**Background**

Rice growers in a hill district cut the grass on the levees between their paddies several times each summer, with brush cutters on their shoulders. The footing is narrow and wet, and few people are left to do it. Their machinery co-operative wants a small four-wheeled robot mower, driven by radio from the field road, which members borrow and repair with hand tools.

**Goals**

- Cut a strip at least 200 mm wide, with the stubble settable by hand from 60 to 80 mm.
- Ride over lumps of 20 mm at the lowest setting without the driver's help.
- Reach 3.5 km/h, and turn round on a levee crown 600 mm wide.
- Run for 0.3 h at a full load of 580 W input.
- Stay put on a 10 degree ramp with the power off.
- Stop by one button on the machine, with the cutter at rest within 5 s.

**Constraints**

- Twenty machines a year, at a works cost of about 2,500 euro each.
- At most 1,050 mm long, 550 mm wide and 600 mm high, to fit a small van's lower shelf; at most 30 kg, for two people to lift.
- At least 50 mm of ground clearance behind the cutter at every setting.
- Power comes from the members' own 18 V, 6 Ah slide packs, 75 x 62 x 112 mm and 680 g each.
- Packs and electronics protected to IP54; mud, rain and a garden hose are daily conditions.
- The maker is a small machine builder with lathes, mills, saws, welding and a paint supplier. Foundries, moulders, sheet-metal shops, printing bureaus, profile dealers and circuit board houses deliver within weeks.

The designer's answer:

**What the levee asks**

I design for 25 kg, or 245 N. Three load cases follow.

- Tipped onto two wheels, with a factor of two for shock: 245 N per wheel.
- Head against a stump: the tyres slip at 0.8 x 245 = 196 N.
- Turning on the spot: the tyres scrub sideways, which sizes the drives.

**1. Turning on a 600 mm crown**

A steered axle loses. With a 286 mm wheelbase and 40 degrees of lock, its wheels need a circle of about 1.1 m. Skid steering turns the tyres' contact points inside 2 x √(143² + 200²) = 492 mm.

Scrubbing resists with about 0.8 x 245 x 0.143 = 28 N m. Over the 310 mm track that is 90 N a side, or 11.8 N m at a 130 mm radius. A 400 mm wheelbase would just fit the length limit, but would ask 16.4 N m. I keep 285.75 mm, which suits a chain of 78 links.

**2. Two motors for four wheels**

Four gearmotors would add 4 kg and two more drivers, and a wheel in the air would waste its motor. One motor per side, with a chain joining its axles, costs less and sends all its torque to whichever wheel grips.

- Motor: 0.32 N m at 3,000 rpm, through 25:1 and 12 to 18 teeth at 85%, gives 10 N m a side at 80 rpm, and 20 N m peak. Turning therefore runs briefly above the rating.
- Speed: 80 rpm x π x 0.26 m = 3.9 km/h.
- Chain: 20 N m at the 27.4 mm pitch radius pulls 729 N, about a tenth of what breaks ANSI 35 chain.
- Brake: 0.25 N m x 37.5 = 9.4 N m a side, spring-applied. The ramp asks 2.8.

**3. A frame around the wheels**

Wheels outside a 450 mm frame would make 630 mm, over the limit. So the tyres run under the deck, between the corner posts, and the deck stays wide enough for the control box.

Welded 20 x 20 x 2 steel tube would weigh 8.4 kg over the frame's 7.4 m, against 3.6 kg in slotted aluminium profile. That would take the machine past the 30 kg limit. The profile also needs no welding jig, and its slots let axles and cutter slide for adjustment.

**4. Wheels hung from two lower rails**

Each stub axle runs in two sealed bearings, 50 mm apart in one milled block. The rail lies in the block's channel, so the wheel's load presses block against rail instead of relying on friction.

The wheel's middle lies 77 mm outside the start of the axle's keyway. There 245 N gives 18.9 N m and about 73 MPa in the 15 mm C45 axle. The short chain's 729 N adds up to 41 MPa. The 14.5 mm relief at the axle's collar carries more, 70 + 56 = 126 MPa, against a yield of about 340. But the axle turns, so fatigue at this notch must still be worked out, and the relief rounded if need be. A 5 mm plate across both rails above each axle pair stops the rails twisting.

**5. Chains in mud**

A folded guard and cover enclose each long chain. The floor lies 12 mm below the chain and has six drain slots. A hatch opens the top with the wheels on. Thumb screws would let a bare hand in to a chain which the radio can start, so two screws that need a key hold it. A clear hood covers the short chain.

The idle axle's block slides 10 mm to tension the long chain. Slots in the motor plate tension the short one.

**6. A cutter that climbs**

The cutter goes in front. Between the tyres there is only 220 mm, and the chain cases fill much of that. Nylon cords survive stones better than a steel blade. They sweep a 230 mm circle, driven directly by a 300 W motor at 6,000 rpm. Their tips run at π x 0.23 m x 100 turns a second = 72 m/s, and bare cords would fling stones all round and cut a foot beside them. A guard of 2 mm sheet therefore closes the rear half of the circle from above, behind and both sides, down to 4 mm below the cords. At the lowest setting its edge is 44 mm up at the sides and rises to 61 behind, clear of the lumps. It puts 0.24 kg on the arm and adds no length. The front half stays open toward the uncut grass, so stones can still fly ahead and to the sides. A boot's toe fits under the rear edge even at the lowest setting, and a foot at the higher ones. People must therefore keep well away from a running cutter. The hazard stays open until a skirt and a front bar, which aren't drawn yet, keep feet out. Stone-throwing tests must prove the guard before release.

A free-turning cup under the cutter is the skid. Its leading flank slopes 31 degrees; with friction of 0.5, a lump pushes at 57 degrees from upright. The arm's pivot decides whether that lifts the head:

- Hinged at the cutter bar, 136 mm behind the skid and 215 mm above it, only forces within 32 degrees of upright lift it. It would dig in.
- Hinged low between the front wheels, 256 mm behind and 70 mm above, forces up to 75 degrees lift it.

The pivot cannot go much lower. At the lowest setting its lug already hangs 60 mm above the ground. Flat links therefore reach from the arm under the bar and over the front sill to the pivot.

**7. Height set by two screws**

The bar slides 60 mm on the front posts and is clamped by two screws. A stump's 196 N acts 190 mm below the bar and would twist it. A tongue in a plate under the sill takes this. At the lowest setting the plate is only 79 mm below the bar, and the tongue presses on it with about 470 N. Hitting the stump at 1.09 m/s also brings 15 J; whether tongue, links and head bear that has to be calculated, and a cushion added if they don't.

**8. Power, stopping and leads**

Two packs stand upright in a bought hinged enclosure. At 20 a year a moulded box would never repay its tool. One pack feeds the wheels (14 A), the other the cutter (18 A): 32 A x 18 V = 576 W.

The stop button opens a line that feeds the contactor, both brakes and the wheel drivers' gate supplies, so no processor is needed to stop. The contactor then lays 0.5 ohm across each supply rail.

The left motor's lead runs in a conduit round the deck's left rear corner, and the right one drops behind the rear rail. Both have sealed plugs outside the box. The cutter's leads hang in a loop, for height and float.

**Making twenty a year**

- Rails, posts, bar: sawn 6063 profile with bought corner brackets.
- Tie, motor and guide plates, arm links: laser-cut 6061, with no tooling.
- Chain cases, arm bracket, electronics plate: 5052 sheet, laser-cut and folded.
- Cutter guard: the same, with two cheeks welded in.
- Bearing blocks: milled 6061; 80 a year do not pay for a casting pattern.
- Axles, hubs, spacers: turned; the axle's journals are ground.
- Cutter dish: turned acetal.
- Cutter head, its holder, controller saddle: sintered PA12; the first two have crossing bores and slots.
- Bought: gearmotors, chains, sprockets, bearings, wheels, enclosure, cutter motor, skid cup, switchgear.

**Building and servicing**

1. Slide the nuts into each profile, then bolt up deck, posts and sills.
2. Fit the cutter bar, the pivot block with its links, and the guide plate.
3. Build each axle in its block, hang the blocks on the lower rails, and set these in.
4. Add tie plates, inner posts, motors, guards, chains, covers, the deck rail that carries the box's left side, and wheels.
5. Screw on the arm, then the finished cutter head with its guard.
6. Mount the box and lower in the electronics plate, built on the bench.
7. Lay the cables and test the stop button with the wheels raised.

In service, cords are pushed through their eyelets by hand. Wheels come off inflated.

**Check against the brief**

- Strip 200 mm: met, 230 mm.
- Stubble 60 to 80 mm: met. The lowest setting gives 33 mm in the middle and 49 at the edges, the highest 93 and 109. The 8 degree tilt leaves the edges 16 mm longer.
- Lumps of 20 mm: met by geometry; the cup's rim is 27 mm up at the lowest setting. Taller stumps stop the machine.
- 3.5 km/h: met, 3.9.
- Turning on 600 mm: met, 492 mm at the contact points; the cutter swings out beyond the crown's edges.
- 0.3 h at 580 W: met by charge, as the cutter's pack lasts 6 Ah / 18 A = 0.33 h; likely missed on hot days. That pack's 16 W can warm its 680 g by 26 K in 0.3 h, so from 30 °C it passes 50 and the load is cut. A second cutter pack in parallel, not in the model yet, must be added and tested.
- 10 degree ramp: met, 9.4 N m against 2.8 a side.
- Cutter at rest in 5 s: to be tested; I estimate 3 s.
- Size: met, about 930 x 490 x 539 mm against 1,050 x 550 x 600, over plugs, conduit and button.
- 30 kg: met, about 27 kg by the weights of the parts, to be weighed. The loads above take 25 kg, and their margins cover the 8% more.
- Clearance 50 mm: met, 60 mm at the pivot.
- Members' packs: met in size, 75 x 62 x 112 mm, two per machine, three with the cutter's second; the docks have to be matched to the members' make.
- IP54: to be tested, since the IP65 enclosure gets new holes and the sealed cutter controller sits outside it. The gearmotors and the cutter's deck and bullet plugs have no rating yet; sealed ones must be specified.
- 2,500 euro: not costed; parts and hours are still to be priced. Two motors instead of four, the stock enclosure and tool-free processes serve it.

Three weak spots remain. The tyres run almost wholly outside the cut strip and press down the grass there. On a 600 mm crown they can shift only 100 mm either way, so about 430 mm gets cut. The co-operative must be asked whether brush cutters may finish the rest. The closed box has no fan, so the control board reads the packs' thermistors and eases the load of wheels and cutter once a pack reaches 50 °C; on hot days the work then goes slower, until the cutter gets its second pack.

design.py (build123d, millimetres) builds the pieces and their assembly, and ends with product, the parts list, where each made piece names the folder of its shop programs. Its other words: bodies: what moves as one, the first standing still; joins: how the copies of a body hold; joints: a tree, each at 0 in the pose drawn; stops: copies that meet at the end of a range; couples: gears, screws, belts and cables; rolls: how it runs on the floor; cables: drawn only; order: each copy with the way it comes from, and how far; show: about six seconds of the product at work; along: threaded on before the wire is fixed; bends: pressed aside as the other moves; yearly: how many are made in a year; spec: the ratings, loads, sizes and flows of such a product; drives: what moves each axis; tools: tool points with their payload. Part 1 of 3:

FILE: design.py
"""Four-wheeled skid-steer mower for rice paddy levees. It drives toward -x; its left side is -y."""

from functools import cache
from math import acos, asin, atan2, ceil, cos, degrees, hypot, pi, radians, sin, sqrt, tan

from build123d import *


CLEAR = {3: 3.4, 4: 4.5, 5: 5.5, 6: 6.6, 8: 9}  # clearance holes by thread
TAP_DRILL, TAP_RUN_OUT = {3: 2.5, 4: 3.3, 5: 4.2, 6: 5, 8: 6.8}, 3
HEADS = {"ISO7380": {3: (5.7, 1.65, 2), 4: (7.6, 2.2, 2.5), 5: (9.5, 2.75, 3), 6: (10.5, 3.3, 4), 8: (14, 4.4, 5)},  # across, high, key
         "ISO4762": {4: (7, 4, 3), 5: (8.5, 5, 4)}, "ISO4017": {8: (13, 5.3, 0)}, "ISO4026": {4: (4, 0, 2)}}
LEAD_IN = 0.5
PLATE, SHEET, BEND_R = 5, 2, 2
M4_WASHER_T, M5_WASHER_T = 0.8, 1

# Frame: 20 series profile, slot 6, for M5 slot nuts
PROFILE, PROFILE_R = 20, 1.5
SLOT_W, SLOT_LIP, SLOT_ROOM, SLOT_DEPTH, CORE_BORE = 6, 2, 12, 6, 4.2
FRAME_L, FRAME_W, DECK, SILL = 650, 450, 330, 140
INNER_Y, BOX_RAIL_Y, INNER_POST_X = 50, -130, -45
HALF = PROFILE / 2
END_X, SIDE_Y, DECK_Z, SILL_Z = FRAME_L / 2 - HALF, FRAME_W / 2 - HALF, DECK - HALF, SILL + HALF
RAIL_FACE = INNER_Y + HALF
CROSS_L, INNER_L = FRAME_W - 2 * PROFILE, FRAME_L - 2 * PROFILE
POST_L = DECK - PROFILE - SILL
INNER_POST_L = POST_L - PROFILE
BRACKET_LEG, BRACKET_WALL, BRACKET_RIB, BRACKET_HOLE = 28, 4.5, 2.5, 18
NUT_L, NUT_NECK, NUT_FOOT = 10, 0.8, 5.3

# Chains: ANSI 35
PITCH, ROLLER_D, CHAIN_H, CHAIN_T, CHAIN_GAP = 9.525, 5.08, 9, 1.25, 4.8
AXLE_TEETH, MOTOR_TEETH, LONG_LINKS, SHORT_LINKS = 18, 12, 78, 36
TOOTH_W, TOOTH_SEAT_R, TOOTH_H, SPROCKET_L = 4.3, 2.65, 2.6, 14
AXLE_BOSS_D, MOTOR_BOSS_D, SET_SCREW_Z, TOOTH_LEAD = 32, 24, 9.5, (3, 0.6)

# Wheels
TYRE_D, TYRE_W, TRACK, TREAD_NOTCHES, TREAD_GROOVES = 260, 90, 310, 60, (-21, -7, 7, 21)
AXLE_Z = TYRE_D / 2
WHEELBASE = (LONG_LINKS - AXLE_TEETH) / 2 * PITCH
SIDEWALL_RIBS = (88, 101)
RIM_T, RIM_BORE, RIM_PCD, RIM_BOLTS, VALVE_HOLE, VALVE_TURN = 1.5, 40.2, 62, 4, 8.5, 18
RIM_NUT_HOLE = 13  # the hub covers the nuts that hold the rim's halves together
RIM_LINE = [(RIM_BORE / 2, 0), (42, 0), (50.3, 15.5), (51, 27), (60, 27), (64, 33)]  # the tyre's side of a 4 inch rim half
RIM_RADII = [5.5, 5.5, 3, 4.5]

# Axles and bearings, measured outward from the middle plane
AXLE_D, AXLE_SLIP, COLLAR_D, COLLAR_IN, COLLAR_L, END_FLOAT = 15, 0.03, 20, 71, 5.5, 0.3
OUTER_BEARING, INNER_BEARING = (AXLE_D, 32, 9), (12, 28, 8)  # 6002-2RS and 6001-2RS: bore, outside, width
JOURNAL_GRIP, SEAT_SLIP, RELIEF, RELIEF_W = 0.005, 0.01, 0.5, 1.5  # journals k5, each ground up to a relief; seats H7
BLOCK_IN, BLOCK_STEP, BLOCK_BOSS_D, BLOCK_BORE, BLOCK_SHOULDER = 12, 33, 36, 16.5, 3
BLOCK_L, BLOCK_R, BLOCK_TOP, BLOCK_HOLES, EAR_T, EAR_R, RAIL_PLAY = 74, 20, 22, 62, 7, 6.5, 0.2
UNDER_RAIL, TAKE_UP = SILL - AXLE_Z, 10  # the idle axle's block slides along its rail: 2.7% of the long chain, or more than two links
KEY_W, KEY_L, KEY_SUNK, KEYWAY_TO = 5, 63, 3, 9.8  # DIN 6885 for a 15 shaft
SPACER_D, HUB_FLANGE_D, HUB_FLANGE_T, HUB_SPIGOT_D, HUB_OUT, HUB_WASHER_T = 28, 80, 12, 40, 168, 4
AXLE_IN, AXLE_OUT = BLOCK_IN + END_FLOAT, HUB_OUT - 1
AXLE_STEP, JOURNAL_IN = BLOCK_IN + INNER_BEARING[2], COLLAR_IN - OUTER_BEARING[2]
ROWS = [COLLAR_IN + COLLAR_L + k * SPROCKET_L for k in range(4)]  # long chain, short chain, spacer, hub
KEY_AT = ROWS[0] + 1.5 + KEY_L / 2
HUB_FACE = TRACK / 2 - RIM_T
AXLE_TAPS = {6: 14, 8: 17}  # thread and its depth, inner and outer end
TIE_L, TIE_W, TIE_HOLES = 70, 118, 50

# Chain cases
GUARD_ENDS, GUARD_TAB, GUARD_HOLES, GUARD_FLOOR, GUARD_OUT, GUARD_WEB = (-185, 199), 144, 100, 84, 102, 46
GUARD_NOTCH, GUARD_NOTCH_LOW, MUD_SLOT, MUD_SLOTS, MUD_PITCH, MUD_Y = 43, 25, (40, 8), 6, 60, 16
GUARD_L, GUARD_MIDDLE = GUARD_ENDS[1] - GUARD_ENDS[0], sum(GUARD_ENDS) / 2
SHROUD_LOW, SHROUD_H, SHROUD_DEPTH, SHROUD_LIP, SHROUD_TO, SHROUD_GAP = GUARD_FLOOR + SHEET, 84, 36, 16, 112, 1.5
SHROUD_L = GUARD_L + 2 * (BEND_R + SHEET)
LIP_HOLE, FLOOR_SCREWS, HATCH_SCREWS, HATCH_STEP, HATCH_GAP = 9.5, (-150, 150), (-180, 0), 76, 0.5
HATCH_DEPTH, HOOD_DEPTH = SHROUD_LOW + SHROUD_H + SHEET - SILL - PROFILE - HATCH_GAP, SHROUD_DEPTH + SHEET
HOOD_SIZE, HOOD_AT, HOOD_SILL, HOOD_TAB, HOOD_SCREWS, OIL_HOLE = (106, 114), (167, 139), 24, (38, 20), [(145, 93), (165, 93)], 8
OIL_HOLE_AT = GUARD_OUT + SHEET - ROWS[1] - TOOTH_W / 2

# Gearmotors
COVER_D, COVER_T, COVER_H, COVER_RIBS, MOTOR_AHEAD = 96, 7, 14, 12, 25
MOTOR_D, GEARHEAD_L, MOTOR_L, MOTOR_PCD, GEAR_RATIO = 64, 40, 104, 78, 25
OUTPUT_D, OUTPUT_L, OUTPUT_KEY, OUTPUT_KEYWAY_TO = 12, 31, 4, 7.8  # DIN 6885 for a 12 shaft
MOTOR_ENTRY = (24, 0, -116)
MOTOR_PLATE_W, MOTOR_PLATE_KNEE, MOTOR_PLATE_LEG, TENSION = 104, 210, 24, 5
FREE_LINKS = SHORT_LINKS - (AXLE_TEETH + MOTOR_TEETH) / 2
MOTOR_SPAN = PITCH / 4 * (FREE_LINKS + sqrt(FREE_LINKS**2 - 2 * ((AXLE_TEETH - MOTOR_TEETH) / pi) ** 2))
DRIVEN_X = -WHEELBASE / 2
MOTOR_X, MOTOR_Z = DRIVEN_X - MOTOR_AHEAD, AXLE_Z + sqrt(MOTOR_SPAN**2 - MOTOR_AHEAD**2)
MOTOR_PLATE_GAP = BLOCK_L / 2 + 3
MOTOR_PLATE_HOLES = [(MOTOR_X - 34, SILL_Z), (DRIVEN_X + MOTOR_PLATE_GAP + MOTOR_PLATE_LEG / 2, SILL_Z), (MOTOR_X - 34, DECK_Z), (MOTOR_X + 34, DECK_Z)]

# Cutter bar and arm; arm sizes run along and across it, from a point ahead of the bar
BAR_Z, BAR_DROP, ARM_AHEAD, ARM_PITCH = 265, 48, 31, 13
BAR_X = -FRAME_L / 2 - HALF
BAR_RISE = DECK - PROFILE - (BAR_Z + HALF + BRACKET_HOLE + NUT_L / 2)
STOP_COLLAR_D = 12
ARM_L, ARM_W, ARM_T, ARM_ROOT, ARM_TOP, ARM_SCREWS = 195, 25, 8, -15.5, -12, (-35, -58)
ARM_FLOAT = ARM_PITCH  # it rides up until it lies level, and its end meets the pivot block
CHEEK_W, CHEEK_NOSE, CHEEK_LOW, CHEEK_CREST, CHEEK_CUT = 30, -70, -1, (2, 14), -4
HEAD_X, HEAD_BOLT_Z, HEAD_SET, HEAD_DROP = -116, -31, 5, 75
CLAMP_L, CLAMP_T, CLAMP_HOLES, CLAMP_SCREWS, HOLDER_W, HOLDER_LOW, FORK_TOP, FORK_W = 66, SHEET, (32, 35), (-25, 25), 46, -39, -24, 20
HOLDER_NUT_Z, HOLDER_NUT_FLATS, PRINT_PLAY = -28, 7.3, 0.4

# The arm's pivot lies low and far back, so that a bump lifts the head. Sizes run from it
PIVOT_BACK, PIVOT_LOW = 120, 145
LUG_W, LUG_R, LUG_LEAN, JAW_T, REST_AT, SLEEVE_D, SLEEVE_PLAY = 20, 12, 123, 11, 120, 10, 0.05
PRONG_X, PRONG_LOW, GUIDE_PLAY, GUIDE_W, GUIDE_L, GUIDE_HOLES = (-87, -73), -2, 0.3, 60, 44, 40
OVER_SILL = SILL + PROFILE - (BAR_Z - PIVOT_LOW) + BAR_DROP + 4
LINK_T, LINK_ROOT, LINK_ROOT_H, LINK_KNEE, ROOT_BOLTS = 3, (-66, -18), 16, -44, (-46.5, -24)
LINK_W, ARM_LOW = ARM_W + 2 * LINK_T, ARM_TOP - ARM_T
LINK_BACK, LINK_BELLY = [(-104, 123), (-44, 123)], [(-62, 74), (-86, OVER_SILL), (-113, OVER_SILL), (-128, 79), (-171, 75)]

# Cutter head, measured up from the motor's mounting face
FLARE_D, NECK_D, CROWN_D, CROWN_LOW, CROWN_TOP, HEAD_BORE, HEAD_FLANGE, TONGUE_L = 76, 46, 54, 35, 63, 38, SHEET + 4, 32
TAIL_D, TAIL_WALL, TAIL_L, TAIL_Z, TAIL_FROM, TAIL_DIP, TAIL_SCREW, SOCKET_D, SOCKET_L = 25, 2, 72, 45, 20, 7, 9, 32, 16
RING_D, RING_T, BELL_D, BELL_LOW, BELL_RIBS, RING_PCD = 84, 7, 72, -30, 28, 62
LEAD_D, LEAD_HOLE, DRAIN, HEAD_RECESS = 8, 12, 4, 9.6  # the motor's leads enter by a grommet, and rain leaves by the drain
SPINDLE_D, SPINDLE_HEX, SEAT_D, FLANGE_D, FLANGE_T, WASHER_T, SEAT_PLAY = 10, 12, 25.4, 40, 12, 4, 0.03  # standard 25.4 blade seat
DISH_D, DISH_TOP, DISH_WALL, DISH_FLOOR, DISH_BAND, DISH_STEP, DISH_BEVEL = 128, -32, 5, 4, 10, 1, 3
CUTTER_PLATE_D, CORD_D, CUT_D, CORD_TURN = 104, 2.4, 230, 5
DISH_PCD, CORD_Z, CORD_SPREAD, EYELET_D, EYELET_FLANGE, LOCK_D, LOCK_DEPTH = 88, -37.5, 8, 5, 7, 6, 10
CUP_D, CUP_GAP, CUP_SOLE_D, CUP_LOW, CUP_WELL, CUP_HUB = 124, 2, 48, -82, 28, (20, 11)
CUTTER_PLATE_Z = BELL_LOW - FLANGE_T - SHEET
DISH_Z = CUTTER_PLATE_Z - DISH_FLOOR
FLANGE_L, CUTTER_NUT_H, CUTTER_NUT_Z = FLANGE_T + SHEET - 0.3, 8, CUTTER_PLATE_Z - WASHER_T - CUP_HUB[1]
SPINDLE_END = CUTTER_NUT_Z - CUTTER_NUT_H - 1.5
SHIELD_W, SHIELD_LINE = 244, [(122, -43), (122, -22), (48, SHEET), (0, SHEET)]  # the cutter guard's outside, from its rear edge up and forward

# Control box, measured from the middle of its underside
BOX_L, BOX_W, BOX_H, BOX_WALL, BOX_R, BOX_DRAFT, BOX_X = 234, 325, 126, 3, 10, 2, 9
COLLAR_Z, COLLAR_STEP, LID_TOP, LID_L, LID_DRAFT, LID_RIM, GASKET_T, GASKET_GAP, GASKET_W = 107, 3.5, 152, 237, 3, 9, 3, 2, 5
TRAY_INSET, LID_RIM_Z, LEAF_T = 8, BOX_H + GASKET_GAP + BOX_WALL, 1.5
FOOT_H, FOOT_HOLES, FOOT_PAD = 11, (202, 288), 27
SEAL_BORE, SEAL_CORD, SEAL_DEPTH = 8, 2, 1.5  # O-ring round each screw through the floor
SEAL_D = SEAL_BORE + 2 * SEAL_CORD
FOOT_TAP, FOOT_DRILL = 8.6, 10  # blind, so that no water climbs the thread
FOOT_REACH = (SIDE_Y - BOX_RAIL_Y - FOOT_HOLES[1]) / 2
LATCH_Y, LATCH_Z, LATCH_HOLES, LATCH_PIVOT, LATCH_OPEN = 135, 93, 34, (0, -13, 7), 80
BAIL_W, BAIL_D, BAIL_OUT, KEEPER_W, KEEPER_LIP = 22.2, 2.4, 11.8, 12, 1
LATCH_BOSS, LATCH_TAP = (8, 7), 5  # blind
HINGE_Y, HINGE_X, HINGE_Z, HINGE_W, HINGE_LUG, HINGE_PIN_D, LID_OPEN = 100, 131, 129, 26, 6, 3, 180
PANEL_Z, ROCKER_Y, SOCKET_Y, METER_Y, METER_Z = 56, (50, -4), -58, -99, 35
ROCKER_CUT, SOCKET_CUT, METER_CUT, CUT_R = (22, 28), (11, 22), (45.5, 26.5), 1.5
ROCKER_DEPTH, ROCKER_TABS, SOCKET_DEPTH, SOCKET_OUT, METER_DEPTH = 25, (-5, 5), 16, 16, 15
SOCKET_FLANGE, SOCKET_HOLES, SOCKET_SEAL = (16, 40, 5), 31, (1, 0.8)  # behind the wall; its gasket free and squeezed
SOCKET_SEAT = -BOX_WALL - SOCKET_SEAL[1]
GLAND_L, GLAND_THREAD, GLAND_PLAY, STOP_BLOCK_H = 25, 12, 0.3, 42
GLANDS = {25: (-62, 57), 16: (-112, 30)}  # thread: y and z on the rear wall
STOP_HOLE, STOP_CAP_D, STOP_BODY_D, STOP_BODY_H, STOP_H, STOP_STROKE, STOP_RING = 22.3, 38, 32, 24, 44, 4, (34, 2)  # IEC 60947-5-1 panel hole

# Inside the box
CHASSIS_L, CHASSIS_W, CHASSIS_LIFT, POST_D = 218, 304, 8, 16
CHASSIS_Z = BOX_WALL + CHASSIS_LIFT
CHASSIS_TOP = CHASSIS_Z + SHEET
BACK_Y, BACK_TOP, BACK_RELIEF, DOCK_Y, DOCK_HOLES = (-22, 134), 100, 7, (18, 95), (35, 85)
DOCK_T, PACK_T, PACK_W, PACK_L, PACK_LOW = 18, 62, 75, 112, 15
BOARD_T, STANDOFF_L, STANDOFF_D, CLINCH_D, BOARD_INSET, BOARD_HOLE = 1.6, 10, 4.2, 5.4, 4.5, 3.2
CONTROL_SIZE, CONTROL_AT = (100, 80), (-45, 94)
DRIVER_SIZE, DRIVER_AT = (90, 72), [(-50, -16), (-50, -96)]
CONTROL_PLUGS = {"supply": (42, -16), "stop": (42, 2), "coil": (42, 18), "receiver": (-24, -33), "left": (-2, -33), "right": (18, -33), "cutter": (-43, -18), "start": (-43, 0), "meter": (-43, 18),
                 "main": (28, 33), "warmth": (8, 33)}
DRIVER_PLUGS = {"supply": (37, -17), "motor": (37, 14), "hall": (-39, -12), "signal": (-39, 12)}
BOARD_Z = CHASSIS_Z + STANDOFF_L
SWITCHGEAR = {"Fuse holder": [(72, -34, 0), (72, -58, 0)], "Contactor": [(70, -90, 0)], "Bus block": [(60, -132, 0)], "Brake resistor": [(13, -20, 90), (13, -95, 90)]}  # x, y, turn
SWITCHGEAR_HOLES, SWITCHGEAR_FOOT, RECEIVER_AT = 48, 3, (-70, 37)
SWITCHGEAR_BODIES = {"Fuse holder": ((36, 22, 20), [(-12, 0), (12, 0)]), "Contactor": ((36, 34, 30), [(x, y) for y in (10, -10) for x in (-13.5, -4.5, 4.5, 13.5)]),
                     "Bus block": ((36, 28, 12), [(x, y) for y in (-7, 7) for x in (-13.5, -4.5, 4.5, 13.5)]), "Brake resistor": ((36, 16, 15), [(-13, 0), (13, 0)])}
TERMINAL_H, POWER_PLUG_H, RECEIVER_SIZE = 5, 12, (36, 22, 12)

# Harness
TIE_X, TIE_BAND, CONDUIT_D, MOTOR_CABLE_D = (-76, -149), (4.8, 1.2), 16, 7
ESC_SIZE, PLUG_SIZE, DRIVE_PLUG, BULLET = (68, 40, 18), (32, 21, 9), (18, 40), (6, 24)
SADDLE_X, SADDLE_L, SADDLE_H, SADDLE_TILT, SADDLE_SCREW, SADDLE_RECESS, ESC_OFFSET = -191, 48, 12, 15, 10, 10.5, 10

UP, DOWN = (Align.CENTER, Align.CENTER, Align.MIN), (Align.CENTER, Align.CENTER, Align.MAX)
SLOPE, LID_SLOPE = tan(radians(BOX_DRAFT)), tan(radians(LID_DRAFT))


def facing(origin, z, x):
    return Plane(origin, x_dir=x, z_dir=z).location


def polar(r, angle, centre=(0, 0)):
    return centre[0] + r * cos(radians(angle)), centre[1] + r * sin(radians(angle))


def grid(dx, dy):
    return [(i * dx / 2, j * dy / 2) for i in (-1, 1) for j in (-1, 1)]


def circle_of(pcd, count, start=45):
    return [polar(pcd / 2, start + k * 360 / count) for k in range(count)]


def outline(points, plane=Plane.XZ):
    with BuildSketch(plane) as sketch:
        Polygon(*points, align=None)
    return sketch.sketch


def far_side(points, radii, t):
    """The other face of a sheet t thick that lies to the left of a line with rounded corners."""
    ways = [(Vector(b) - Vector(a)).normalized() for a, b in zip(points, points[1:])]
    lefts = [Vector(-w.Y, w.X) for w in ways]
    mitres = [lefts[0], *((a + b) / (1 + a.dot(b)) for a, b in zip(lefts, lefts[1:])), lefts[-1]]
    return [tuple(Vector(p) + m * t)[:2] for p, m in zip(points, mitres)], [r - t if a.cross(b).Z > 0 else r + t for r, a, b in zip(radii, ways, ways[1:])]


def sheet_section(points, radii, t, plane=Plane.XZ):
    other, other_radii = far_side(points, radii, t)
    with BuildSketch(plane) as sketch:
        with BuildLine():
            FilletPolyline(*points, radius=radii)
            FilletPolyline(*other, radius=other_radii)
            Line(points[0], other[0])
            Line(points[-1], other[-1])
        make_face()
    return sketch.sketch


def rims(part, z, *diameters):
    """The round edges of these diameters at height z."""
    return [e for e in part.edges().filter_by(GeomType.CIRCLE) if abs(e.arc_center.Z - z) < 1e-4 and any(abs(2 * e.radius - d) < 1e-4 for d in diameters)]


def keyway(width, to):
    with BuildSketch() as sketch:
        Rectangle(to, width, align=(Align.MIN, Align.CENTER))
    return sketch.sketch


# ---------------------------------------------------------------- Frame


@cache
def profile_section():
    under_lip = HALF - SLOT_LIP
    flank = [(HALF, SLOT_W / 2), (under_lip, SLOT_W / 2), (under_lip, SLOT_ROOM / 2), (under_lip - 1, SLOT_ROOM / 2), (HALF - SLOT_DEPTH, SLOT_W / 2)]
    with BuildSketch() as section:
        RectangleRounded(PROFILE, PROFILE, PROFILE_R)
        with PolarLocations(0, 4):
            Polygon(*flank, *[(x, -y) for x, y in reversed(flank)], align=None, mode=Mode.SUBTRACT)
        Circle(CORE_BORE / 2, mode=Mode.SUBTRACT)
    return section.sketch


def profile(length):
    with BuildPart() as bar:
        extrude(Pos(0, 0, -length / 2) * profile_section(), length)
    return bar.part


def make_side_rail():
    return profile(FRAME_L)


def make_cross_rail():
    return profile(CROSS_L)


def make_inner_rail():
    return profile(INNER_L)


def make_corner_post():
    return profile(POST_L)


def make_inner_post():
    return profile(INNER_POST_L)


def make_cutter_bar():
    return profile(FRAME_W)


def make_corner_bracket():
    """Two locating tabs on its upright leg run in the slot, above and below the nut."""
    with BuildPart() as bracket:
        extrude(outline([(0, 0), (BRACKET_LEG, 0), (BRACKET_LEG, BRACKET_WALL), (BRACKET_WALL, BRACKET_LEG), (0, BRACKET_LEG)]), HALF, both=True)
        with Locations((BRACKET_WALL, 0, BRACKET_WALL)):
            Box(BRACKET_LEG, PROFILE - 2 * BRACKET_RIB, BRACKET_LEG, align=(Align.MIN, Align.CENTER, Align.MIN), mode=Mode.SUBTRACT)
        with BuildSketch(Plane.XY, Plane((0, 0, 0), x_dir=(0, 0, 1), z_dir=(1, 0, 0))):
            with Locations(((HALF + BRACKET_HOLE) / 2, 0)):
                SlotCenterToCenter(BRACKET_HOLE - HALF, CLEAR[5])
        extrude(amount=BRACKET_WALL, mode=Mode.SUBTRACT)
        with Locations(*[(0, 0, BRACKET_HOLE + s * (NUT_L / 2 + 1.55)) for s in (-1, 1)]):
            Box(SLOT_LIP, SLOT_W - 0.1, 3, align=(Align.MAX, Align.CENTER, Align.CENTER))
    return bracket.part


def make_slot_nut():
    """z = 0 is the profile's face."""
    flank = [(2.9, -NUT_NECK), (2.9, -SLOT_LIP), (5.5, -SLOT_LIP), (5.5, -3.2), (3.4, -NUT_FOOT)]
    with BuildPart() as nut:
        extrude(outline([*flank, *[(-y, z) for y, z in reversed(flank)]], Plane.YZ), NUT_L / 2, both=True)
        Hole(2.5)
    return nut.part


def make_tie_plate():
    """Across both lower rails, above each pair of axles: it keeps the wheels from twisting them."""
    with BuildPart() as plate:
        with BuildSketch():
            RectangleRounded(TIE_L, TIE_W, 5)
            with Locations(*grid(TIE_HOLES, 2 * INNER_Y)):
                Circle(CLEAR[5] / 2, mode=Mode.SUBTRACT)
        extrude(amount=PLATE)
    return plate.part


# ---------------------------------------------------------------- Axles and wheels: z points outward


def block_outline():
    """Seen along the axle: a round belly, and two ears that lie under the rail."""
    ear = [(BLOCK_L / 2, UNDER_RAIL - EAR_T), (BLOCK_L / 2, UNDER_RAIL + 4), (BLOCK_R, BLOCK_TOP)]
    with BuildSketch() as face:
        Polygon(*ear, *[(-x, y) for x, y in reversed(ear)], align=None)
        fillet(face.vertices(), 1.5)
        Circle(BLOCK_R)
        fillet([v for v in face.vertices() if abs(v.Y - ear[0][1]) < 1e-4 and abs(v.X) < BLOCK_R], EAR_R)
    return face.sketch


def make_bearing_block():
    """One housing for both bearings of an axle. The rail lies in its channel, and the wheel's load presses it against the rail."""
    with BuildPart() as block:
        extrude(Pos(0, 0, BLOCK_STEP) * block_outline(), COLLAR_IN - BLOCK_STEP)
        with Locations((0, 0, BLOCK_STEP)):
            Cylinder(BLOCK_BOSS_D / 2, BLOCK_STEP - BLOCK_IN, align=DOWN)
        Hole(BLOCK_BORE / 2, COLLAR_IN)
        for (_, d, width), end, play, align in ((OUTER_BEARING, COLLAR_IN, 0, DOWN), (INNER_BEARING, BLOCK_IN, END_FLOAT, UP)):
            with Locations((0, 0, end)):
                Cylinder((d + SEAT_SLIP) / 2, width + play, align=align, mode=Mode.SUBTRACT)
                Cylinder(d / 2 - BLOCK_SHOULDER, width + play + RELIEF, align=align, mode=Mode.SUBTRACT)
            chamfer(rims(block.part, end, d + SEAT_SLIP), LEAD_IN)
        with Locations((0, UNDER_RAIL, INNER_Y)):
            Box(BLOCK_L, PROFILE, PROFILE + RAIL_PLAY, align=(Align.CENTER, Align.MIN, Align.CENTER), mode=Mode.SUBTRACT)
        with Locations(*BLOCK_SCREWS):
            Hole(CLEAR[5] / 2, PROFILE)
    return block.part


def ring_split(bore, d):
    """The diameter at which a bearing's inner ring ends."""
    return round(bore + 0.318 * (d - bore), 1)


def outer_ring(bore, d, width):
    seal = d / 2 - 0.15 * (d - bore)
    with BuildPart() as ring:
        Cylinder(d / 2, width, align=UP)
        Hole(seal)
        with Locations((0, 0, width / 2)):
            Cylinder(seal, width - 0.6)  # seals and balls
        Hole(ring_split(bore, d) / 2 + 0.1)
    return ring.part


def inner_ring(bore, d, width):
    return washer(bore, ring_split(bore, d), width)


def make_axle():
    with BuildPart() as axle:
        small, large = INNER_BEARING[0] + JOURNAL_GRIP, AXLE_D + JOURNAL_GRIP
        steps = [(small, AXLE_IN), (INNER_BEARING[0] - RELIEF, AXLE_STEP - RELIEF_W), (AXLE_D - RELIEF, AXLE_STEP), (large, JOURNAL_IN), (AXLE_D - RELIEF, COLLAR_IN - RELIEF_W),
                 (COLLAR_D, COLLAR_IN), (AXLE_D - AXLE_SLIP, ROWS[0]), (0, AXLE_OUT)]
        for (d, start), (_, end) in zip(steps, steps[1:]):
            with Locations((0, 0, start)):
                Cylinder(d / 2, end - start, align=UP)
        with Locations((0, 0, JOURNAL_IN)):
            Cone((AXLE_D - RELIEF) / 2, large / 2, 2 * LEAD_IN, align=DOWN)
        chamfer(rims(axle.part, AXLE_IN, small) + rims(axle.part, AXLE_OUT, AXLE_D - AXLE_SLIP), LEAD_IN)
        for (d, depth), end, align in zip(AXLE_TAPS.items(), (AXLE_IN, AXLE_OUT), (UP, DOWN)):
            with Locations((0, 0, end)):
                Cylinder(d / 2, depth, align=align, mode=Mode.SUBTRACT)
                Cylinder(TAP_DRILL[d] / 2, depth + TAP_RUN_OUT, align=align, mode=Mode.SUBTRACT)
        with BuildSketch(Plane.YZ.offset(AXLE_D / 2 - KEY_SUNK)):
            with Locations((0, KEY_AT)):
                SlotOverall(KEY_L, KEY_W, rotation=90)
        extrude(amount=KEY_W, mode=Mode.SUBTRACT)
    return axle.part


def make_key():
    with BuildPart() as key:
        with BuildSketch(Plane.YZ.offset(AXLE_D / 2 - KEY_SUNK)):
            SlotOverall(KEY_L, KEY_W, rotation=90)
        extrude(amount=KEY_W)
    return key.part


def pitch_r(teeth):
    return PITCH / 2 / sin(pi / teeth)


def tip_r(teeth):
    return round(pitch_r(teeth) * cos(pi / teeth) + TOOTH_H, 1)


def tooth_arcs(teeth):
    """One tooth on +x and the gap after it, as arcs (start, end, radius; negative turns clockwise). Each flank is struck from the next roller."""
    half, r, tip, flank = 180 / teeth, pitch_r(teeth), tip_r(teeth), PITCH - TOOTH_SEAT_R
    side = degrees(acos((r * r + tip * tip - flank * flank) / (2 * r * tip))) - half
    roller, following = Vector(polar(r, half)), Vector(polar(r, 3 * half))
    seat = [tuple(roller + (other - roller) * (TOOTH_SEAT_R / PITCH))[:2] for other in (Vector(polar(r, -half)), following)]
    ends = [polar(tip, -side), polar(tip, side), *seat, polar(tip, 2 * half - side)]
    return list(zip(ends, ends[1:], (tip, flank, -TOOTH_SEAT_R, flank)))


def sprocket(teeth, boss_d, bore, key, key_to):
    with BuildPart() as wheel:
        with BuildSketch():
            with BuildLine():
                for k in range(teeth):
                    for start, end, r in tooth_arcs(teeth):
                        RadiusArc(*[Vector(p).rotate(Axis.Z, k * 360 / teeth) for p in (start, end)], -r)
            make_face()
        extrude(amount=TOOTH_W)
        tip = tip_r(teeth) + 1
        for face, way in ((0, 1), (TOOTH_W, -1)):  # the teeth thin toward their tips, to enter the chain
            revolve(outline([(tip - 1 - TOOTH_LEAD[0], face), (tip, face), (tip, face + way * TOOTH_LEAD[1] * (1 + 1 / TOOTH_LEAD[0]))]), mode=Mode.SUBTRACT)
        Cylinder(boss_d / 2, SPROCKET_L, align=UP)
        Hole(bore / 2)
        chamfer(rims(wheel.part, 0, bore) + rims(wheel.part, SPROCKET_L, bore, boss_d), LEAD_IN)
        extrude(keyway(key, key_to), SPROCKET_L, mode=Mode.SUBTRACT)
    return wheel.part


def make_axle_sprocket():
    return sprocket(AXLE_TEETH, AXLE_BOSS_D, AXLE_D, KEY_W, KEYWAY_TO)


def make_motor_sprocket():
    with BuildPart() as wheel:
        add(sprocket(MOTOR_TEETH, MOTOR_BOSS_D, OUTPUT_D, OUTPUT_KEY, OUTPUT_KEYWAY_TO))
        with Locations(SET_SCREW):
            Cylinder(2, MOTOR_BOSS_D / 2, align=DOWN, mode=Mode.SUBTRACT)
    return wheel.part


def make_axle_spacer():
    with BuildPart() as spacer:
        Cylinder(SPACER_D / 2, SPROCKET_L, align=UP)
        Hole(AXLE_D / 2)
        chamfer(spacer.edges().filter_by(GeomType.CIRCLE), LEAD_IN)
        extrude(keyway(KEY_W, KEYWAY_TO), SPROCKET_L, mode=Mode.SUBTRACT)
    return spacer.part


def make_hub():
    with BuildPart() as hub:
        for d, start, end in ((SPACER_D, ROWS[3], HUB_FACE), (HUB_FLANGE_D, HUB_FACE - HUB_FLANGE_T, HUB_FACE), (HUB_SPIGOT_D, HUB_FACE, HUB_OUT)):
            with Locations((0, 0, start)):
                Cylinder(d / 2, end - start, align=UP)
        Hole(AXLE_D / 2, HUB_OUT)
        chamfer(rims(hub.part, ROWS[3], AXLE_D, SPACER_D) + rims(hub.part, HUB_OUT, AXLE_D) + rims(hub.part, HUB_FACE - HUB_FLANGE_T, HUB_FLANGE_D), LEAD_IN)
        chamfer(rims(hub.part, HUB_FACE, HUB_FLANGE_D) + rims(hub.part, HUB_OUT, HUB_SPIGOT_D), 2 * LEAD_IN)
        with Locations(*circle_of(RIM_PCD, RIM_BOLTS)):
            Hole(4, HUB_OUT)
        with Locations(*circle_of(RIM_PCD, RIM_BOLTS, 0)):
            Hole(RIM_NUT_HOLE / 2, HUB_OUT)
        extrude(keyway(KEY_W, KEYWAY_TO), HUB_OUT, mode=Mode.SUBTRACT)
    return hub.part


def make_rim_half():
    with BuildPart() as rim:
        revolve(sheet_section(RIM_LINE, RIM_RADII, RIM_T))
        with Locations(*circle_of(RIM_PCD, RIM_BOLTS)):
            Hole(CLEAR[8] / 2)
        with Locations(*circle_of(RIM_PCD, RIM_BOLTS, 0)):
            Hole(CLEAR[6] / 2)
        with Locations(VALVE):
            Cylinder(VALVE_HOLE / 2, 4 * RIM_T, mode=Mode.SUBTRACT)
    return rim.part


def both_sides(points):
    """A half section from bead to crown, and its mirror image."""
    return [*points, *[(r, -z) for r, z in reversed(points[:-1])]]


def tyre_room():
    with BuildSketch(Plane.XZ) as room:
        with BuildLine():
            FilletPolyline((43.5, 0), *both_sides([(53.5, 19), (63, 19), (76, 39), (119, 39), (124, 0)]), radius=[6, 4, 8, 24, 20, 120, 20, 24, 8, 4], close=True)
        make_face()
    return room.sketch


def make_tyre():
    shoulder, bead = (TYRE_D / 2 - 5, TYRE_W / 2), (50.5, 19)
    with BuildPart() as tyre:
        with BuildSketch(Plane.XZ):
            with BuildLine():
                FilletPolyline(*both_sides([bead, *RIM_LINE[3:5], (72, TYRE_W / 2), shoulder, (TYRE_D / 2 + 1.15, 0)]), radius=[3, 4.5, 30, 26, 124, 26, 30, 4.5, 3])
                Polyline(bead, (60, bead[1]), (60, -bead[1]), (bead[0], -bead[1]))
            make_face()
            with Locations(*[(TYRE_D / 2, z) for z in TREAD_GROOVES]):
                Rectangle(8, 3, mode=Mode.SUBTRACT)
            with Locations(*[(r, s * TYRE_W / 2) for r in SIDEWALL_RIBS for s in (-1, 1)]):
                Rectangle(2, 1.4)
        revolve()
        revolve(tyre_room(), mode=Mode.SUBTRACT)
        notch = [(TYRE_D / 2 - 4.5, 25), (TYRE_D / 2, 25), (TYRE_D / 2, 46), (TYRE_D / 2 - 25, 46), (TYRE_D / 2 - 12, 37)]
        cutter = extrude(outline(notch), 1.5, both=True, mode=Mode.PRIVATE)
        add([Rot(flip, 0, (k + 0.5) * 360 / TREAD_NOTCHES) * cutter for k in range(TREAD_NOTCHES) for flip in (0, 180)], mode=Mode.SUBTRACT)
    return tyre.part


def make_inner_tube():
    with BuildPart() as tube:
        revolve(tyre_room())
        revolve(offset(tyre_room(), -1.2, mode=Mode.PRIVATE), mode=Mode.SUBTRACT)
        with Locations(VALVE * Pos(0, 0, -2.3)):
            Cylinder(3.8, 22, align=UP)
    return tube.part


def chain_pins(centre, teeth, links):
    """A chain's pins, counter-clockwise round the axle sprocket at the origin and another one at centre; and the angle of a pin on that one."""
    r1, r2 = pitch_r(AXLE_TEETH), pitch_r(teeth)
    way, spread = degrees(atan2(centre[1], centre[0])), degrees(asin((r1 - r2) / hypot(*centre)))
    on, off = way + 90 - spread, way + 270 + spread
    wrap1, wrap2 = AXLE_TEETH * (off - on) / 360, teeth * (1 - (off - on) / 360)
    run = (links - wrap1 - wrap2) / 2
    gap = on * AXLE_TEETH / 360 - 0.5
    first, pins = ceil(gap) - gap, []
    for s in (first + k for k in range(links)):
        if s < wrap1:
            pins.append(Vector(polar(r1, on + s * 360 / AXLE_TEETH)))
        elif s < wrap1 + run:
            a, b = Vector(polar(r1, off)), Vector(polar(r2, off, centre))
            pins.append(a + (b - a) * ((s - wrap1) / run))
        elif s < links - run:
            phase = off + (s - wrap1 - run) * 360 / teeth
            pins.append(Vector(polar(r2, phase, centre)))
        else:
            a, b = Vector(polar(r2, on, centre)), Vector(polar(r1, on))
            pins.append(a + (b - a) * ((s - links + run) / run))
    return pins, phase


def chain(centre, teeth, links):
    pins = chain_pins(centre, teeth, links)[0]
    spans = [Location((a + b) / 2, degrees(atan2((b - a).Y, (b - a).X))) for a, b in zip(pins, pins[1:] + pins[:1])]
    with BuildPart() as loop:
        with Locations(*pins):
            Cylinder(ROLLER_D / 2, CHAIN_GAP)
        for k, (height, inner) in enumerate(((CHAIN_H, CHAIN_GAP / 2), (CHAIN_H - 1.2, CHAIN_GAP / 2 + CHAIN_T))):
            with BuildSketch(Plane.XY.offset(inner), Plane.XY.offset(-inner - CHAIN_T)):
                with Locations(*spans[k::2]):
                    SlotCenterToCenter(PITCH, height)
            extrude(amount=CHAIN_T)
    return loop.part


def make_long_chain():
    return chain((WHEELBASE, 0), AXLE_TEETH, LONG_LINKS)


def make_short_chain():
    return chain((-MOTOR_AHEAD, MOTOR_Z - AXLE_Z), MOTOR_TEETH, SHORT_LINKS)


def guard_cuts():
    """What the guard's back gives up for the bearing blocks and the motor plate; the floor is y = 0."""
    with BuildSketch() as cuts:
        with Locations(*[(s * (GUARD_TAB + GUARD_L) / 2, GUARD_WEB) for s in (-1, 1)]):
            RectangleRounded(GUARD_L, GUARD_WEB, 4, align=(Align.CENTER, Align.MIN))
        for x, travel in ((DRIVEN_X, 0), (-DRIVEN_X, TAKE_UP)):
            with Locations((x + travel / 2, GUARD_NOTCH_LOW)):
                RectangleRounded(GUARD_NOTCH + travel, GUARD_WEB, BLOCK_R + 1, align=(Align.CENTER, Align.MIN))
        with Locations(*[(s * GUARD_HOLES / 2, SILL_Z - GUARD_FLOOR) for s in (-1, 1)]):
            Circle(CLEAR[5] / 2)
    return cuts.sketch


def floor_cuts():
    """Slots that let mud and water out under the long chain, and the holes for the cover's screws."""
    with BuildSketch() as cuts:
        with Locations((GUARD_MIDDLE, -MUD_Y)), GridLocations(MUD_PITCH, 0, MUD_SLOTS, 1):
            SlotOverall(*MUD_SLOT)
        with Locations(*[(x, RAIL_FACE - GUARD_OUT + LIP_HOLE) for x in FLOOR_SCREWS]):
            Circle(CLEAR[4] / 2)
    return cuts.sketch


def make_chain_guard():
    """Floor and back of the chain case; the floor lies on z = 0 and the rail's face is y = 0."""
    width, height = GUARD_OUT - RAIL_FACE, SILL + PROFILE - GUARD_FLOOR
    with BuildPart() as guard:
        extrude(sheet_section([(-width, 0), (0, 0), (0, height)], [BEND_R + SHEET], SHEET, Plane.YZ.offset(GUARD_MIDDLE)), GUARD_L / 2, both=True)
        extrude(Plane.XZ * guard_cuts(), SHEET, both=True, mode=Mode.SUBTRACT)
        extrude(floor_cuts(), SHEET, mode=Mode.SUBTRACT)
    return guard.part


def shroud_wall(pierced=True):
    """The flat between the cover's four bends; it stands on the guard's floor at y = 0, and x runs toward the motor."""
    with BuildSketch() as wall:
        with Locations((-GUARD_MIDDLE, SHROUD_H / 2)):
            Rectangle(GUARD_L, SHROUD_H - 2 * (BEND_R + SHEET))
        with Locations((-DRIVEN_X, AXLE_Z - SHROUD_LOW)):
            Circle(AXLE_BOSS_D / 2 + SHROUD_GAP, mode=Mode.SUBTRACT)
        with Locations((DRIVEN_X - TAKE_UP / 2, AXLE_Z - SHROUD_LOW)):
            SlotCenterToCenter(TAKE_UP, SPACER_D + 2 * SHROUD_GAP, mode=Mode.SUBTRACT)
        with Locations((sum(x for x, _ in HOOD_SCREWS) / 2, SHROUD_H - BEND_R - SHEET)):
            RectangleRounded(HOOD_TAB[0], 2 * HOOD_TAB[1], 4)
        if pierced:
            with Locations(*HOOD_SCREWS):
                Circle(CLINCH_D / 2, mode=Mode.SUBTRACT)
    return wall.sketch


def flange(at, depth, plane, length):
    """The edge of a sheet that lies on z = 0, folded up with its outside at this distance, and run along its plane's normal."""
    r = BEND_R + SHEET
    return extrude(sheet_section([(at - r - 1, 0), (at, 0), (at, depth)], [r], SHEET, plane), length, dir=plane.z_dir, mode=Mode.PRIVATE)


def make_chain_cover():
    """It shuts the case's side and ends, and carries hatch and hood; z points toward the rail."""
    start, margin = SHEET - GUARD_ENDS[1], 2 * SHEET + BEND_R
    with BuildPart() as cover:
        extrude(shroud_wall(), SHEET)
        end = flange(SHROUD_L / 2, SHROUD_DEPTH, Plane.XZ.offset(margin - SHROUD_H), SHROUD_H - 2 * margin)
        add([Pos(-GUARD_MIDDLE, 0, 0) * wall for wall in (end, end.mirror(Plane.YZ))])
        add([flange(SHROUD_H, SHROUD_LIP, Plane.YZ.offset(start), SHROUD_TO - start), flange(0, SHROUD_LIP, Plane.YZ.offset(start), GUARD_L - 2 * SHEET).mirror(Plane.XZ)])
        with Locations(*LIP_NUTS):
            Cylinder(CLINCH_D / 2, SHEET, align=DOWN, mode=Mode.SUBTRACT)
    return cover.part


def hatch_top():
    """The flat of the hatch; y runs from the cover's outside toward the rail, and its far end is narrower, beside the motor plate."""
    start, width = -GUARD_MIDDLE - SHROUD_L / 2, GUARD_OUT - RAIL_FACE - HATCH_GAP
    with BuildSketch() as top:
        with Locations((start, 0)):
            Rectangle(SHROUD_TO - start, width - PLATE - HATCH_GAP, align=(Align.MIN, Align.MIN))
            Rectangle(HATCH_STEP - start, width - BEND_R - SHEET, align=(Align.MIN, Align.MIN))
        fillet(top.vertices().group_by(Axis.Y)[0], 3)
        with Locations(*[(x, LIP_HOLE) for x in HATCH_SCREWS]):
            Circle(CLEAR[4] / 2, mode=Mode.SUBTRACT)
    return top.sketch


def make_chain_hatch():
    """It comes off by two screws with the wheels on, to oil, check and hose the long chain; z points down, and its flange closes the gap to the rail."""
    start = -GUARD_MIDDLE - SHROUD_L / 2
    with BuildPart() as hatch:
        extrude(hatch_top(), SHEET)
        add(flange(GUARD_OUT - RAIL_FACE - HATCH_GAP, HATCH_DEPTH, Plane.YZ.offset(start), HATCH_STEP - start))
    return hatch.part


def hood_face():
    with BuildSketch() as face:
        Rectangle(*[size - 2 * (BEND_R + SHEET) for size in HOOD_SIZE])
        with Locations(*[(x - HOOD_AT[0], y - HOOD_AT[1]) for x, y in HOOD_SCREWS]):
            Circle(CLEAR[4] / 2, mode=Mode.SUBTRACT)
    return face.sketch


def make_chain_hood():
    """It keeps fingers out of the short chain; it is clear, so that the gear case shows through it"""
    (w, h), depth = [size / 2 for size in HOOD_SIZE], HOOD_DEPTH
    x, y = [half - BEND_R - 2 * SHEET for half in (w, h)]
    with BuildPart() as hood:
        extrude(hood_face(), SHEET)
        side = flange(w, depth, Plane.XZ.offset(-y), 2 * y)
        add([side, side.mirror(Plane.YZ), flange(h, depth, Plane.YZ.offset(-x), 2 * x), flange(h, depth, Plane.YZ.offset(HOOD_SILL), x - HOOD_SILL).mirror(Plane.XZ)])
        with Locations(Pos(0, h, OIL_HOLE_AT) * Rot(90, 0, 0)):
            Cylinder(OIL_HOLE / 2, SHEET, align=UP, mode=Mode.SUBTRACT)  # over the short chain
    return hood.part


# ---------------------------------------------------------------- Gearmotors: z = 0 is the mounting face


def make_motor_plate():
    """Its origin is the motor's axis. It straddles the bearing block, and its slots tension the short chain."""
    left, right, foot = MOTOR_X - MOTOR_PLATE_W / 2, MOTOR_X + MOTOR_PLATE_W / 2, DRIVEN_X + MOTOR_PLATE_GAP + MOTOR_PLATE_LEG
    arch = SILL + PROFILE + 8
    corners = [(left, SILL - 2), (DRIVEN_X - MOTOR_PLATE_GAP, SILL - 2), (DRIVEN_X - MOTOR_PLATE_GAP, arch), (DRIVEN_X + MOTOR_PLATE_GAP, arch), (DRIVEN_X + MOTOR_PLATE_GAP, SILL - 2),
               (foot, SILL - 2), (foot, arch + 8), (right, MOTOR_PLATE_KNEE), (right, DECK + 1), (left, DECK + 1)]
    with BuildPart() as plate:
        with BuildSketch() as face:
            Polygon(*[(x - MOTOR_X, z - MOTOR_Z) for x, z in corners], align=None)
            fillet(face.vertices(), 4)
            Circle(MOTOR_D / 2 + 0.25, mode=Mode.SUBTRACT)
            with Locations(*circle_of(MOTOR_PCD, 4)):
                Circle(CLEAR[5] / 2, mode=Mode.SUBTRACT)
            with Locations(*[(x - MOTOR_X, z - MOTOR_Z) for x, z in MOTOR_PLATE_HOLES]):
                SlotCenterToCenter(TENSION, CLEAR[5], rotation=90, mode=Mode.SUBTRACT)
        extrude(amount=PLATE)
    return plate.part


def make_gear_case():
    with BuildPart() as case:
        Cylinder(COVER_D / 2, COVER_H, align=UP)
        with Locations((0, 0, COVER_T)):
            Cylinder(COVER_D / 2 - 2.5, COVER_H, align=UP, mode=Mode.SUBTRACT)
        Cylinder(15, COVER_H, align=UP)
        with PolarLocations(30, COVER_RIBS):
            Box(33, 3, COVER_H - 1, align=UP)
        Cylinder(MOTOR_D / 2, GEARHEAD_L, align=DOWN)
        with Locations((0, 0, -2)):
            Cylinder(26, GEARHEAD_L, align=DOWN, mode=Mode.SUBTRACT)  # ring gear
        Hole(OUTPUT_D / 2 + 2.53)
        with Locations(*circle_of(MOTOR_PCD, 4)):
            Hole(CLEAR[5] / 2)
    return case.part


def make_gear_output():
    """Output shaft with its key, and the two planet stages as drums"""
    with BuildPart() as output:
        Cylinder(OUTPUT_D / 2 - 0.01, OUTPUT_L, align=UP)
        Cylinder(OUTPUT_D / 2 + 2.5, 2 * (ROWS[1] + TOOTH_W - SPROCKET_L - RAIL_FACE - PLATE))
        for top in (-2.1, -21):
            with Locations((0, 0, top)):
                Cylinder(25.5, 16, align=DOWN)
        with Locations((0, 0, -17)):
            Cylinder(12, 5, align=DOWN)
        with Locations((0, 0, -23)):
            Cylinder(5.3, 20, align=DOWN, mode=Mode.SUBTRACT)
        with Locations((OUTPUT_D / 2 - 0.5, 0, OUTPUT_L - 1)):
            Box(OUTPUT_KEY, OUTPUT_KEY, 12, align=DOWN)
    return output.part


def make_drive_stator():
    """Case, windings and Hall sensors; the tail holds the brake and the terminals"""
    with BuildPart() as stator:
        with Locations((0, 0, -GEARHEAD_L)):
            Cylinder(MOTOR_D / 2, MOTOR_L - GEARHEAD_L, align=DOWN)
        chamfer(rims(stator.part, -MOTOR_L, MOTOR_D), 2)
        with Locations((0, 0, -(GEARHEAD_L + MOTOR_L) / 2)):
            Cylinder(17.5, 48, mode=Mode.SUBTRACT)
        Cylinder(4.02, MOTOR_L - 3, align=DOWN, mode=Mode.SUBTRACT)
        with Locations((0, 0, -MOTOR_L)):
            Box(30, 32, 24, align=DOWN)
        with Locations(Pos(MOTOR_ENTRY) * Rot(0, 90, 0)):
            Cylinder(10, 10, align=DOWN)
    return stator.part


def make_drive_rotor():
    """Magnets, shaft and sun wheel"""
    with BuildPart() as rotor:
        with Locations((0, 0, -24)):
            Cylinder(5, 14, align=DOWN)
            Cylinder(4, MOTOR_L - 27.1, align=DOWN)
        with Locations((0, 0, -(GEARHEAD_L + MOTOR_L) / 2)):
            Cylinder(17, 47.8)
    return rotor.part


# ---------------------------------------------------------------- Arm


def make_stop_collar():
    return spacer_ring(STOP_COLLAR_D, CLEAR[5], PLATE)


def spacer_ring(d, bore, length):
    with BuildPart() as ring:
        Cylinder(d / 2, length, align=UP)
        Hole(bore / 2)
        chamfer(rims(ring.part, length, d), 0.3)
    return ring.part


def on_arm(x, z):
    """A point of the arm's side view, as seen from the pivot."""
    return tuple(Vector(x, z).rotate(Axis.Z, ARM_PITCH) + Vector(-PIVOT_BACK - ARM_AHEAD, PIVOT_LOW))[:2]


def on_lug(along, across):
    """A point of the pivot block's sloping leg, as seen from the pivot; across is toward its back."""
    return polar(across, LUG_LEAN - 90, polar(along, LUG_LEAN))


def make_pivot_block():
    """Drawn flat about the pivot. Its jaw hangs on the cutter bar, and its prong runs in the guide plate, so that the bar neither twists nor cocks."""
    lean, face, top = radians(LUG_LEAN), HALF - PIVOT_BACK, PIVOT_LOW + HALF
    crown, throat = on_lug((top + JAW_T + LUG_R * cos(lean)) / sin(lean), LUG_R), on_lug((PRONG_X[1] + LUG_R * sin(lean)) / cos(lean), -LUG_R)
    corners = [on_lug(0, LUG_R), crown, (face - PROFILE, top + JAW_T), (face - PROFILE, top), (face, top), (face, OVER_SILL), (PRONG_X[0], OVER_SILL),
               (PRONG_X[0], PRONG_LOW), (PRONG_X[1], PRONG_LOW), throat, on_lug(0, -LUG_R)]
    with BuildPart() as block:
        with BuildSketch():
            with BuildLine():
                FilletPolyline(*corners, radius=[10, 1, 1, 1, 3, 3, 3, 3, 6])
                ThreePointArc(corners[-1], on_lug(-LUG_R, 0), corners[0])
            make_face()
        extrude(amount=LUG_W)
        Hole(SLEEVE_D / 2)
        with Locations(facing((-PIVOT_BACK, top, LUG_W / 2), (0, 1, 0), (1, 0, 0))):
            Cylinder(CLEAR[5] / 2, JAW_T, align=UP, mode=Mode.SUBTRACT)
    return block.part


def make_guide_plate():
    """Under the front sill; its origin is in the middle of the sill's face."""
    with BuildPart() as plate:
        with BuildSketch():
            with Locations((1 - HALF, 0)):
                RectangleRounded(GUIDE_L, GUIDE_W, 4, align=(Align.MIN, Align.CENTER))
            with Locations((sum(PRONG_X) / 2 + PIVOT_BACK - PROFILE, 0)):
                Rectangle(PRONG_X[1] - PRONG_X[0] + 2 * GUIDE_PLAY, LUG_W + 2 * GUIDE_PLAY, mode=Mode.SUBTRACT)
            with GridLocations(0, GUIDE_HOLES, 1, 2):
                Circle(CLEAR[5] / 2, mode=Mode.SUBTRACT)
        extrude(amount=PLATE)
    return plate.part


def make_pivot_sleeve():
    """One turns in the pivot block; the other lies on the block's back, and holds the arm at its height."""
    return spacer_ring(SLEEVE_D - SLEEVE_PLAY, CLEAR[6], ARM_W)


def link_outline():
    """The link's side, in the arm's x and z. It dips under the cutter bar and arches over the sill."""
    front, rear = LINK_ROOT
    corners = [on_arm(front, ARM_LOW), on_arm(rear, ARM_LOW), on_arm(rear, LINK_KNEE), on_arm(rear + 25, LINK_KNEE), *LINK_BACK, on_lug(0, LUG_R)]
    belly = [on_lug(0, -LUG_R), *LINK_BELLY, on_arm(front + 22, LINK_KNEE), on_arm(front, ARM_LOW - LINK_ROOT_H - 2), corners[0]]
    with BuildSketch() as side:
        with BuildLine():
            Line(*corners[:2])
            FilletPolyline(*corners[1:], radius=[4, 10, 20, 12])
            ThreePointArc(corners[-1], on_lug(-LUG_R, 0), belly[0])
            FilletPolyline(*belly, radius=[20, 10, 4, 15, 15, 20, 2])
        make_face()
    return Location(on_arm(0, 0), ARM_PITCH).inverse() * side.sketch


def make_arm_link():
    """One of the two cheeks that reach from the arm's root back to the pivot."""
    with BuildPart() as link:
        extrude(link_outline(), LINK_T)
        with Locations(*[(bolt.position.X, bolt.position.Z) for bolt in LINK_BOLTS]):
            Hole(CLEAR[6] / 2)
    return link.part

def make_link_block():
    """It lies between the links, and the arm is screwed onto it."""
    with BuildPart() as block:
        with Locations((sum(LINK_ROOT) / 2, 0, ARM_LOW)):
            Box(LINK_ROOT[1] - LINK_ROOT[0], ARM_W, LINK_ROOT_H, align=DOWN)
        with Locations(*[(x, 0, 0) for x in ARM_SCREWS]):
            Hole(2.5)
        with Locations(*BLOCK_BOLTS):
            Hole(CLEAR[6] / 2)
    return block.part


def cheek_outline():
    root = ARM_ROOT - SHEET
    corners = [(root, ARM_TOP), (root, CHEEK_CUT - SHEET), (CHEEK_CREST[0], CHEEK_CUT), CHEEK_CREST, (CHEEK_NOSE, CHEEK_LOW), (CHEEK_NOSE, ARM_TOP)]
    with BuildSketch() as cheek:
        with BuildLine():
            FilletPolyline(*corners, radius=[1, 4, 8, 2])
            Line(corners[-1], corners[0])
        make_face()
    return cheek.sketch


def make_arm_bracket():
    """It stiffens the arm's root from above."""
    channel = [(-CHEEK_W / 2, CHEEK_CREST[1]), (-CHEEK_W / 2, ARM_TOP), (CHEEK_W / 2, ARM_TOP), (CHEEK_W / 2, CHEEK_CREST[1])]
    with BuildPart() as bracket:
        extrude(sheet_section(channel, [BEND_R + SHEET] * 2, SHEET, Plane.YZ), -2 * CHEEK_NOSE, both=True)
        extrude(Plane.XZ * cheek_outline(), CHEEK_W, both=True, mode=Mode.INTERSECT)
        with Locations(*[(x, 0, 0) for x in ARM_SCREWS]):
            Hole(CLEAR[5] / 2)
    return bracket.part


def make_arm():
    with BuildPart() as arm:
        with Locations((ARM_ROOT - ARM_L / 2, 0, ARM_TOP)):
            Box(ARM_L, ARM_W, ARM_T, align=DOWN)
        with Locations(*[(x, 0, 0) for x in ARM_SCREWS]):
            Hole(CLEAR[5] / 2)
        with Locations(*[(HEAD_X + x, 0, 0) for x in CLAMP_SCREWS]):
            Hole(2.5)
    return arm.part


def make_clamp_plate():
    with BuildPart() as plate:
        with BuildSketch():
            RectangleRounded(CLAMP_L, HOLDER_W, 4)
            with Locations(*grid(*CLAMP_HOLES)):
                Circle(CLEAR[4] / 2, mode=Mode.SUBTRACT)
            with Locations(*[(x, 0) for x in CLAMP_SCREWS]):
                Circle(CLEAR[5] / 2, mode=Mode.SUBTRACT)
        extrude(amount=CLAMP_T)
    return plate.part


def make_head_holder():
    """Four through screws draw it up against the clamp plate, which is screwed to the arm."""
    with BuildPart() as holder:
        with BuildSketch(Plane.XY.offset(HOLDER_LOW)):
            RectangleRounded(HOLDER_W, HOLDER_W, 5)
        extrude(amount=ARM_TOP - HOLDER_LOW)
        with Locations((0, 0, ARM_TOP)):
            Box(HOLDER_W, ARM_W + PRINT_PLAY, ARM_T + PRINT_PLAY, align=DOWN, mode=Mode.SUBTRACT)
        with Locations((0, 0, FORK_TOP)):
            Box(HOLDER_W, FORK_W + PRINT_PLAY, HOLDER_W, align=DOWN, mode=Mode.SUBTRACT)
        with Locations(Pos(0, 0, HEAD_BOLT_Z) * Rot(90, 0, 0)):
            Hole(CLEAR[5] / 2)
        with Locations(*grid(*CLAMP_HOLES)):
            Hole(CLEAR[4] / 2, HOLDER_W)
        with BuildSketch(Plane.XY.offset(HOLDER_NUT_Z)):
            with Locations(*grid(*CLAMP_HOLES)):
                add(hexagon(HOLDER_NUT_FLATS))
        extrude(amount=HOLDER_LOW - HOLDER_NUT_Z, mode=Mode.SUBTRACT)
    return holder.part


# ---------------------------------------------------------------- Cutter head


def make_head():
    bolt = Pos(0, 0, HEAD_DROP) * Rot(0, -HEAD_SET, 0)
    with BuildPart() as head:
        with BuildSketch(Plane.XZ):
            with BuildLine():
                line = [(FLARE_D / 2, SHEET), (FLARE_D / 2, HEAD_FLANGE + 1), (NECK_D / 2, 15), (NECK_D / 2, CROWN_LOW - 4), (CROWN_D / 2, CROWN_LOW), (CROWN_D / 2, CROWN_TOP), (0, CROWN_TOP)]
                FilletPolyline(*line, radius=[2, 10, 4, 4, 5])
                Polyline(line[-1], (0, SHEET), line[0])
            make_face()
        revolve()
        with Locations(bolt * Pos(0, 0, FORK_TOP - HEAD_BOLT_Z)):
            Box(TONGUE_L, FORK_W, 24, align=DOWN)
        with Locations(TAIL * Pos(0, 0, SOCKET_L)):
            Cylinder(SOCKET_D / 2, SOCKET_L + TAIL_FROM, align=DOWN)
        Cylinder(HEAD_BORE / 2, CROWN_TOP - 5, align=UP, mode=Mode.SUBTRACT)
        with Locations(TAIL):
            Cylinder(TAIL_D / 2 + 0.15, TAIL_L, align=UP, mode=Mode.SUBTRACT)
            Cylinder(TAIL_D / 2 - TAIL_WALL, TAIL_FROM, mode=Mode.SUBTRACT)
        with Locations(TAIL * TAIL_LOCK):
            Cylinder(CLEAR[3] / 2, SOCKET_D / 2, align=DOWN, mode=Mode.SUBTRACT)
            Cylinder(3.2, 3, align=UP, mode=Mode.SUBTRACT)
        with Locations(LEAD):
            Cylinder(LEAD_HOLE / 2, CROWN_D / 2, align=DOWN, mode=Mode.SUBTRACT)
        with Locations(bolt * Rot(90, 0, 0)):
            Hole(CLEAR[5] / 2)
        with Locations(*[(x, y, CROWN_TOP) for x, y in circle_of(RING_PCD, 4)]):
            CounterBoreHole(CLEAR[4] / 2, HEAD_RECESS / 2, CROWN_TOP - HEAD_FLANGE)
    return head.part


def make_cutter_guard():
    """Its hub lies between motor and head, with a slot that drains the head. It closes the rear half of the cords' circle, and slopes down behind to pass under the motor's plugs."""
    radii = [BEND_R + SHEET] * 2
    cheek = [*far_side(SHIELD_LINE, radii, SHEET / 2)[0], (0, SHIELD_LINE[0][1])]
    with BuildPart() as guard:
        extrude(sheet_section(SHIELD_LINE, radii, SHEET), SHIELD_W / 2, both=True)
        for s in (-1, 1):
            extrude(Pos(0, s * (SHIELD_W - SHEET) / 2, 0) * outline(cheek), SHEET / 2, both=True)
        Cylinder(FLARE_D / 2, SHEET, align=UP)
        Hole(HEAD_BORE / 2)
        with Locations(*circle_of(RING_PCD, 4)):
            Hole(CLEAR[4] / 2)
        Box(FLARE_D, DRAIN, 4 * SHEET, align=(Align.MAX, Align.CENTER, Align.CENTER), mode=Mode.SUBTRACT)
    return guard.part


def make_tail_tube():
    with BuildPart() as tube:
        Cylinder(TAIL_D / 2, TAIL_L, align=UP)
        Hole(TAIL_D / 2 - TAIL_WALL)
        with Locations(TAIL_LOCK):
            Cylinder(1.5, SOCKET_D / 2, align=DOWN, mode=Mode.SUBTRACT)
    return tube.part


def grommet(hole, bore):
    """z = 0 is the mouth of its hole"""
    with BuildPart() as part:
        Cylinder(hole / 2 + 2, 2, align=UP)
        Cylinder(hole / 2 + 0.1, 6, align=DOWN)
        Hole(bore / 2)
    return part.part


def make_tail_grommet():
    return grommet(TAIL_D - 2 * TAIL_WALL, 13)


def make_lead_grommet():
    return grommet(LEAD_HOLE, LEAD_D)


def make_cutter_stator():
    with BuildPart() as stator:
        Cylinder(RING_D / 2, RING_T, align=DOWN)
        chamfer(stator.edges().filter_by(GeomType.CIRCLE), 1)
        Cylinder(13, -BELL_LOW - 4.1, align=DOWN)  # bearing tube
        with Locations((0, 0, -RING_T - 4)):
            Cylinder(30, 13, align=DOWN)  # windings
        Hole(5.02)
        with Locations(*circle_of(RING_PCD, 4)):
            Cylinder(2, RING_T, align=DOWN, mode=Mode.SUBTRACT)
    return stator.part
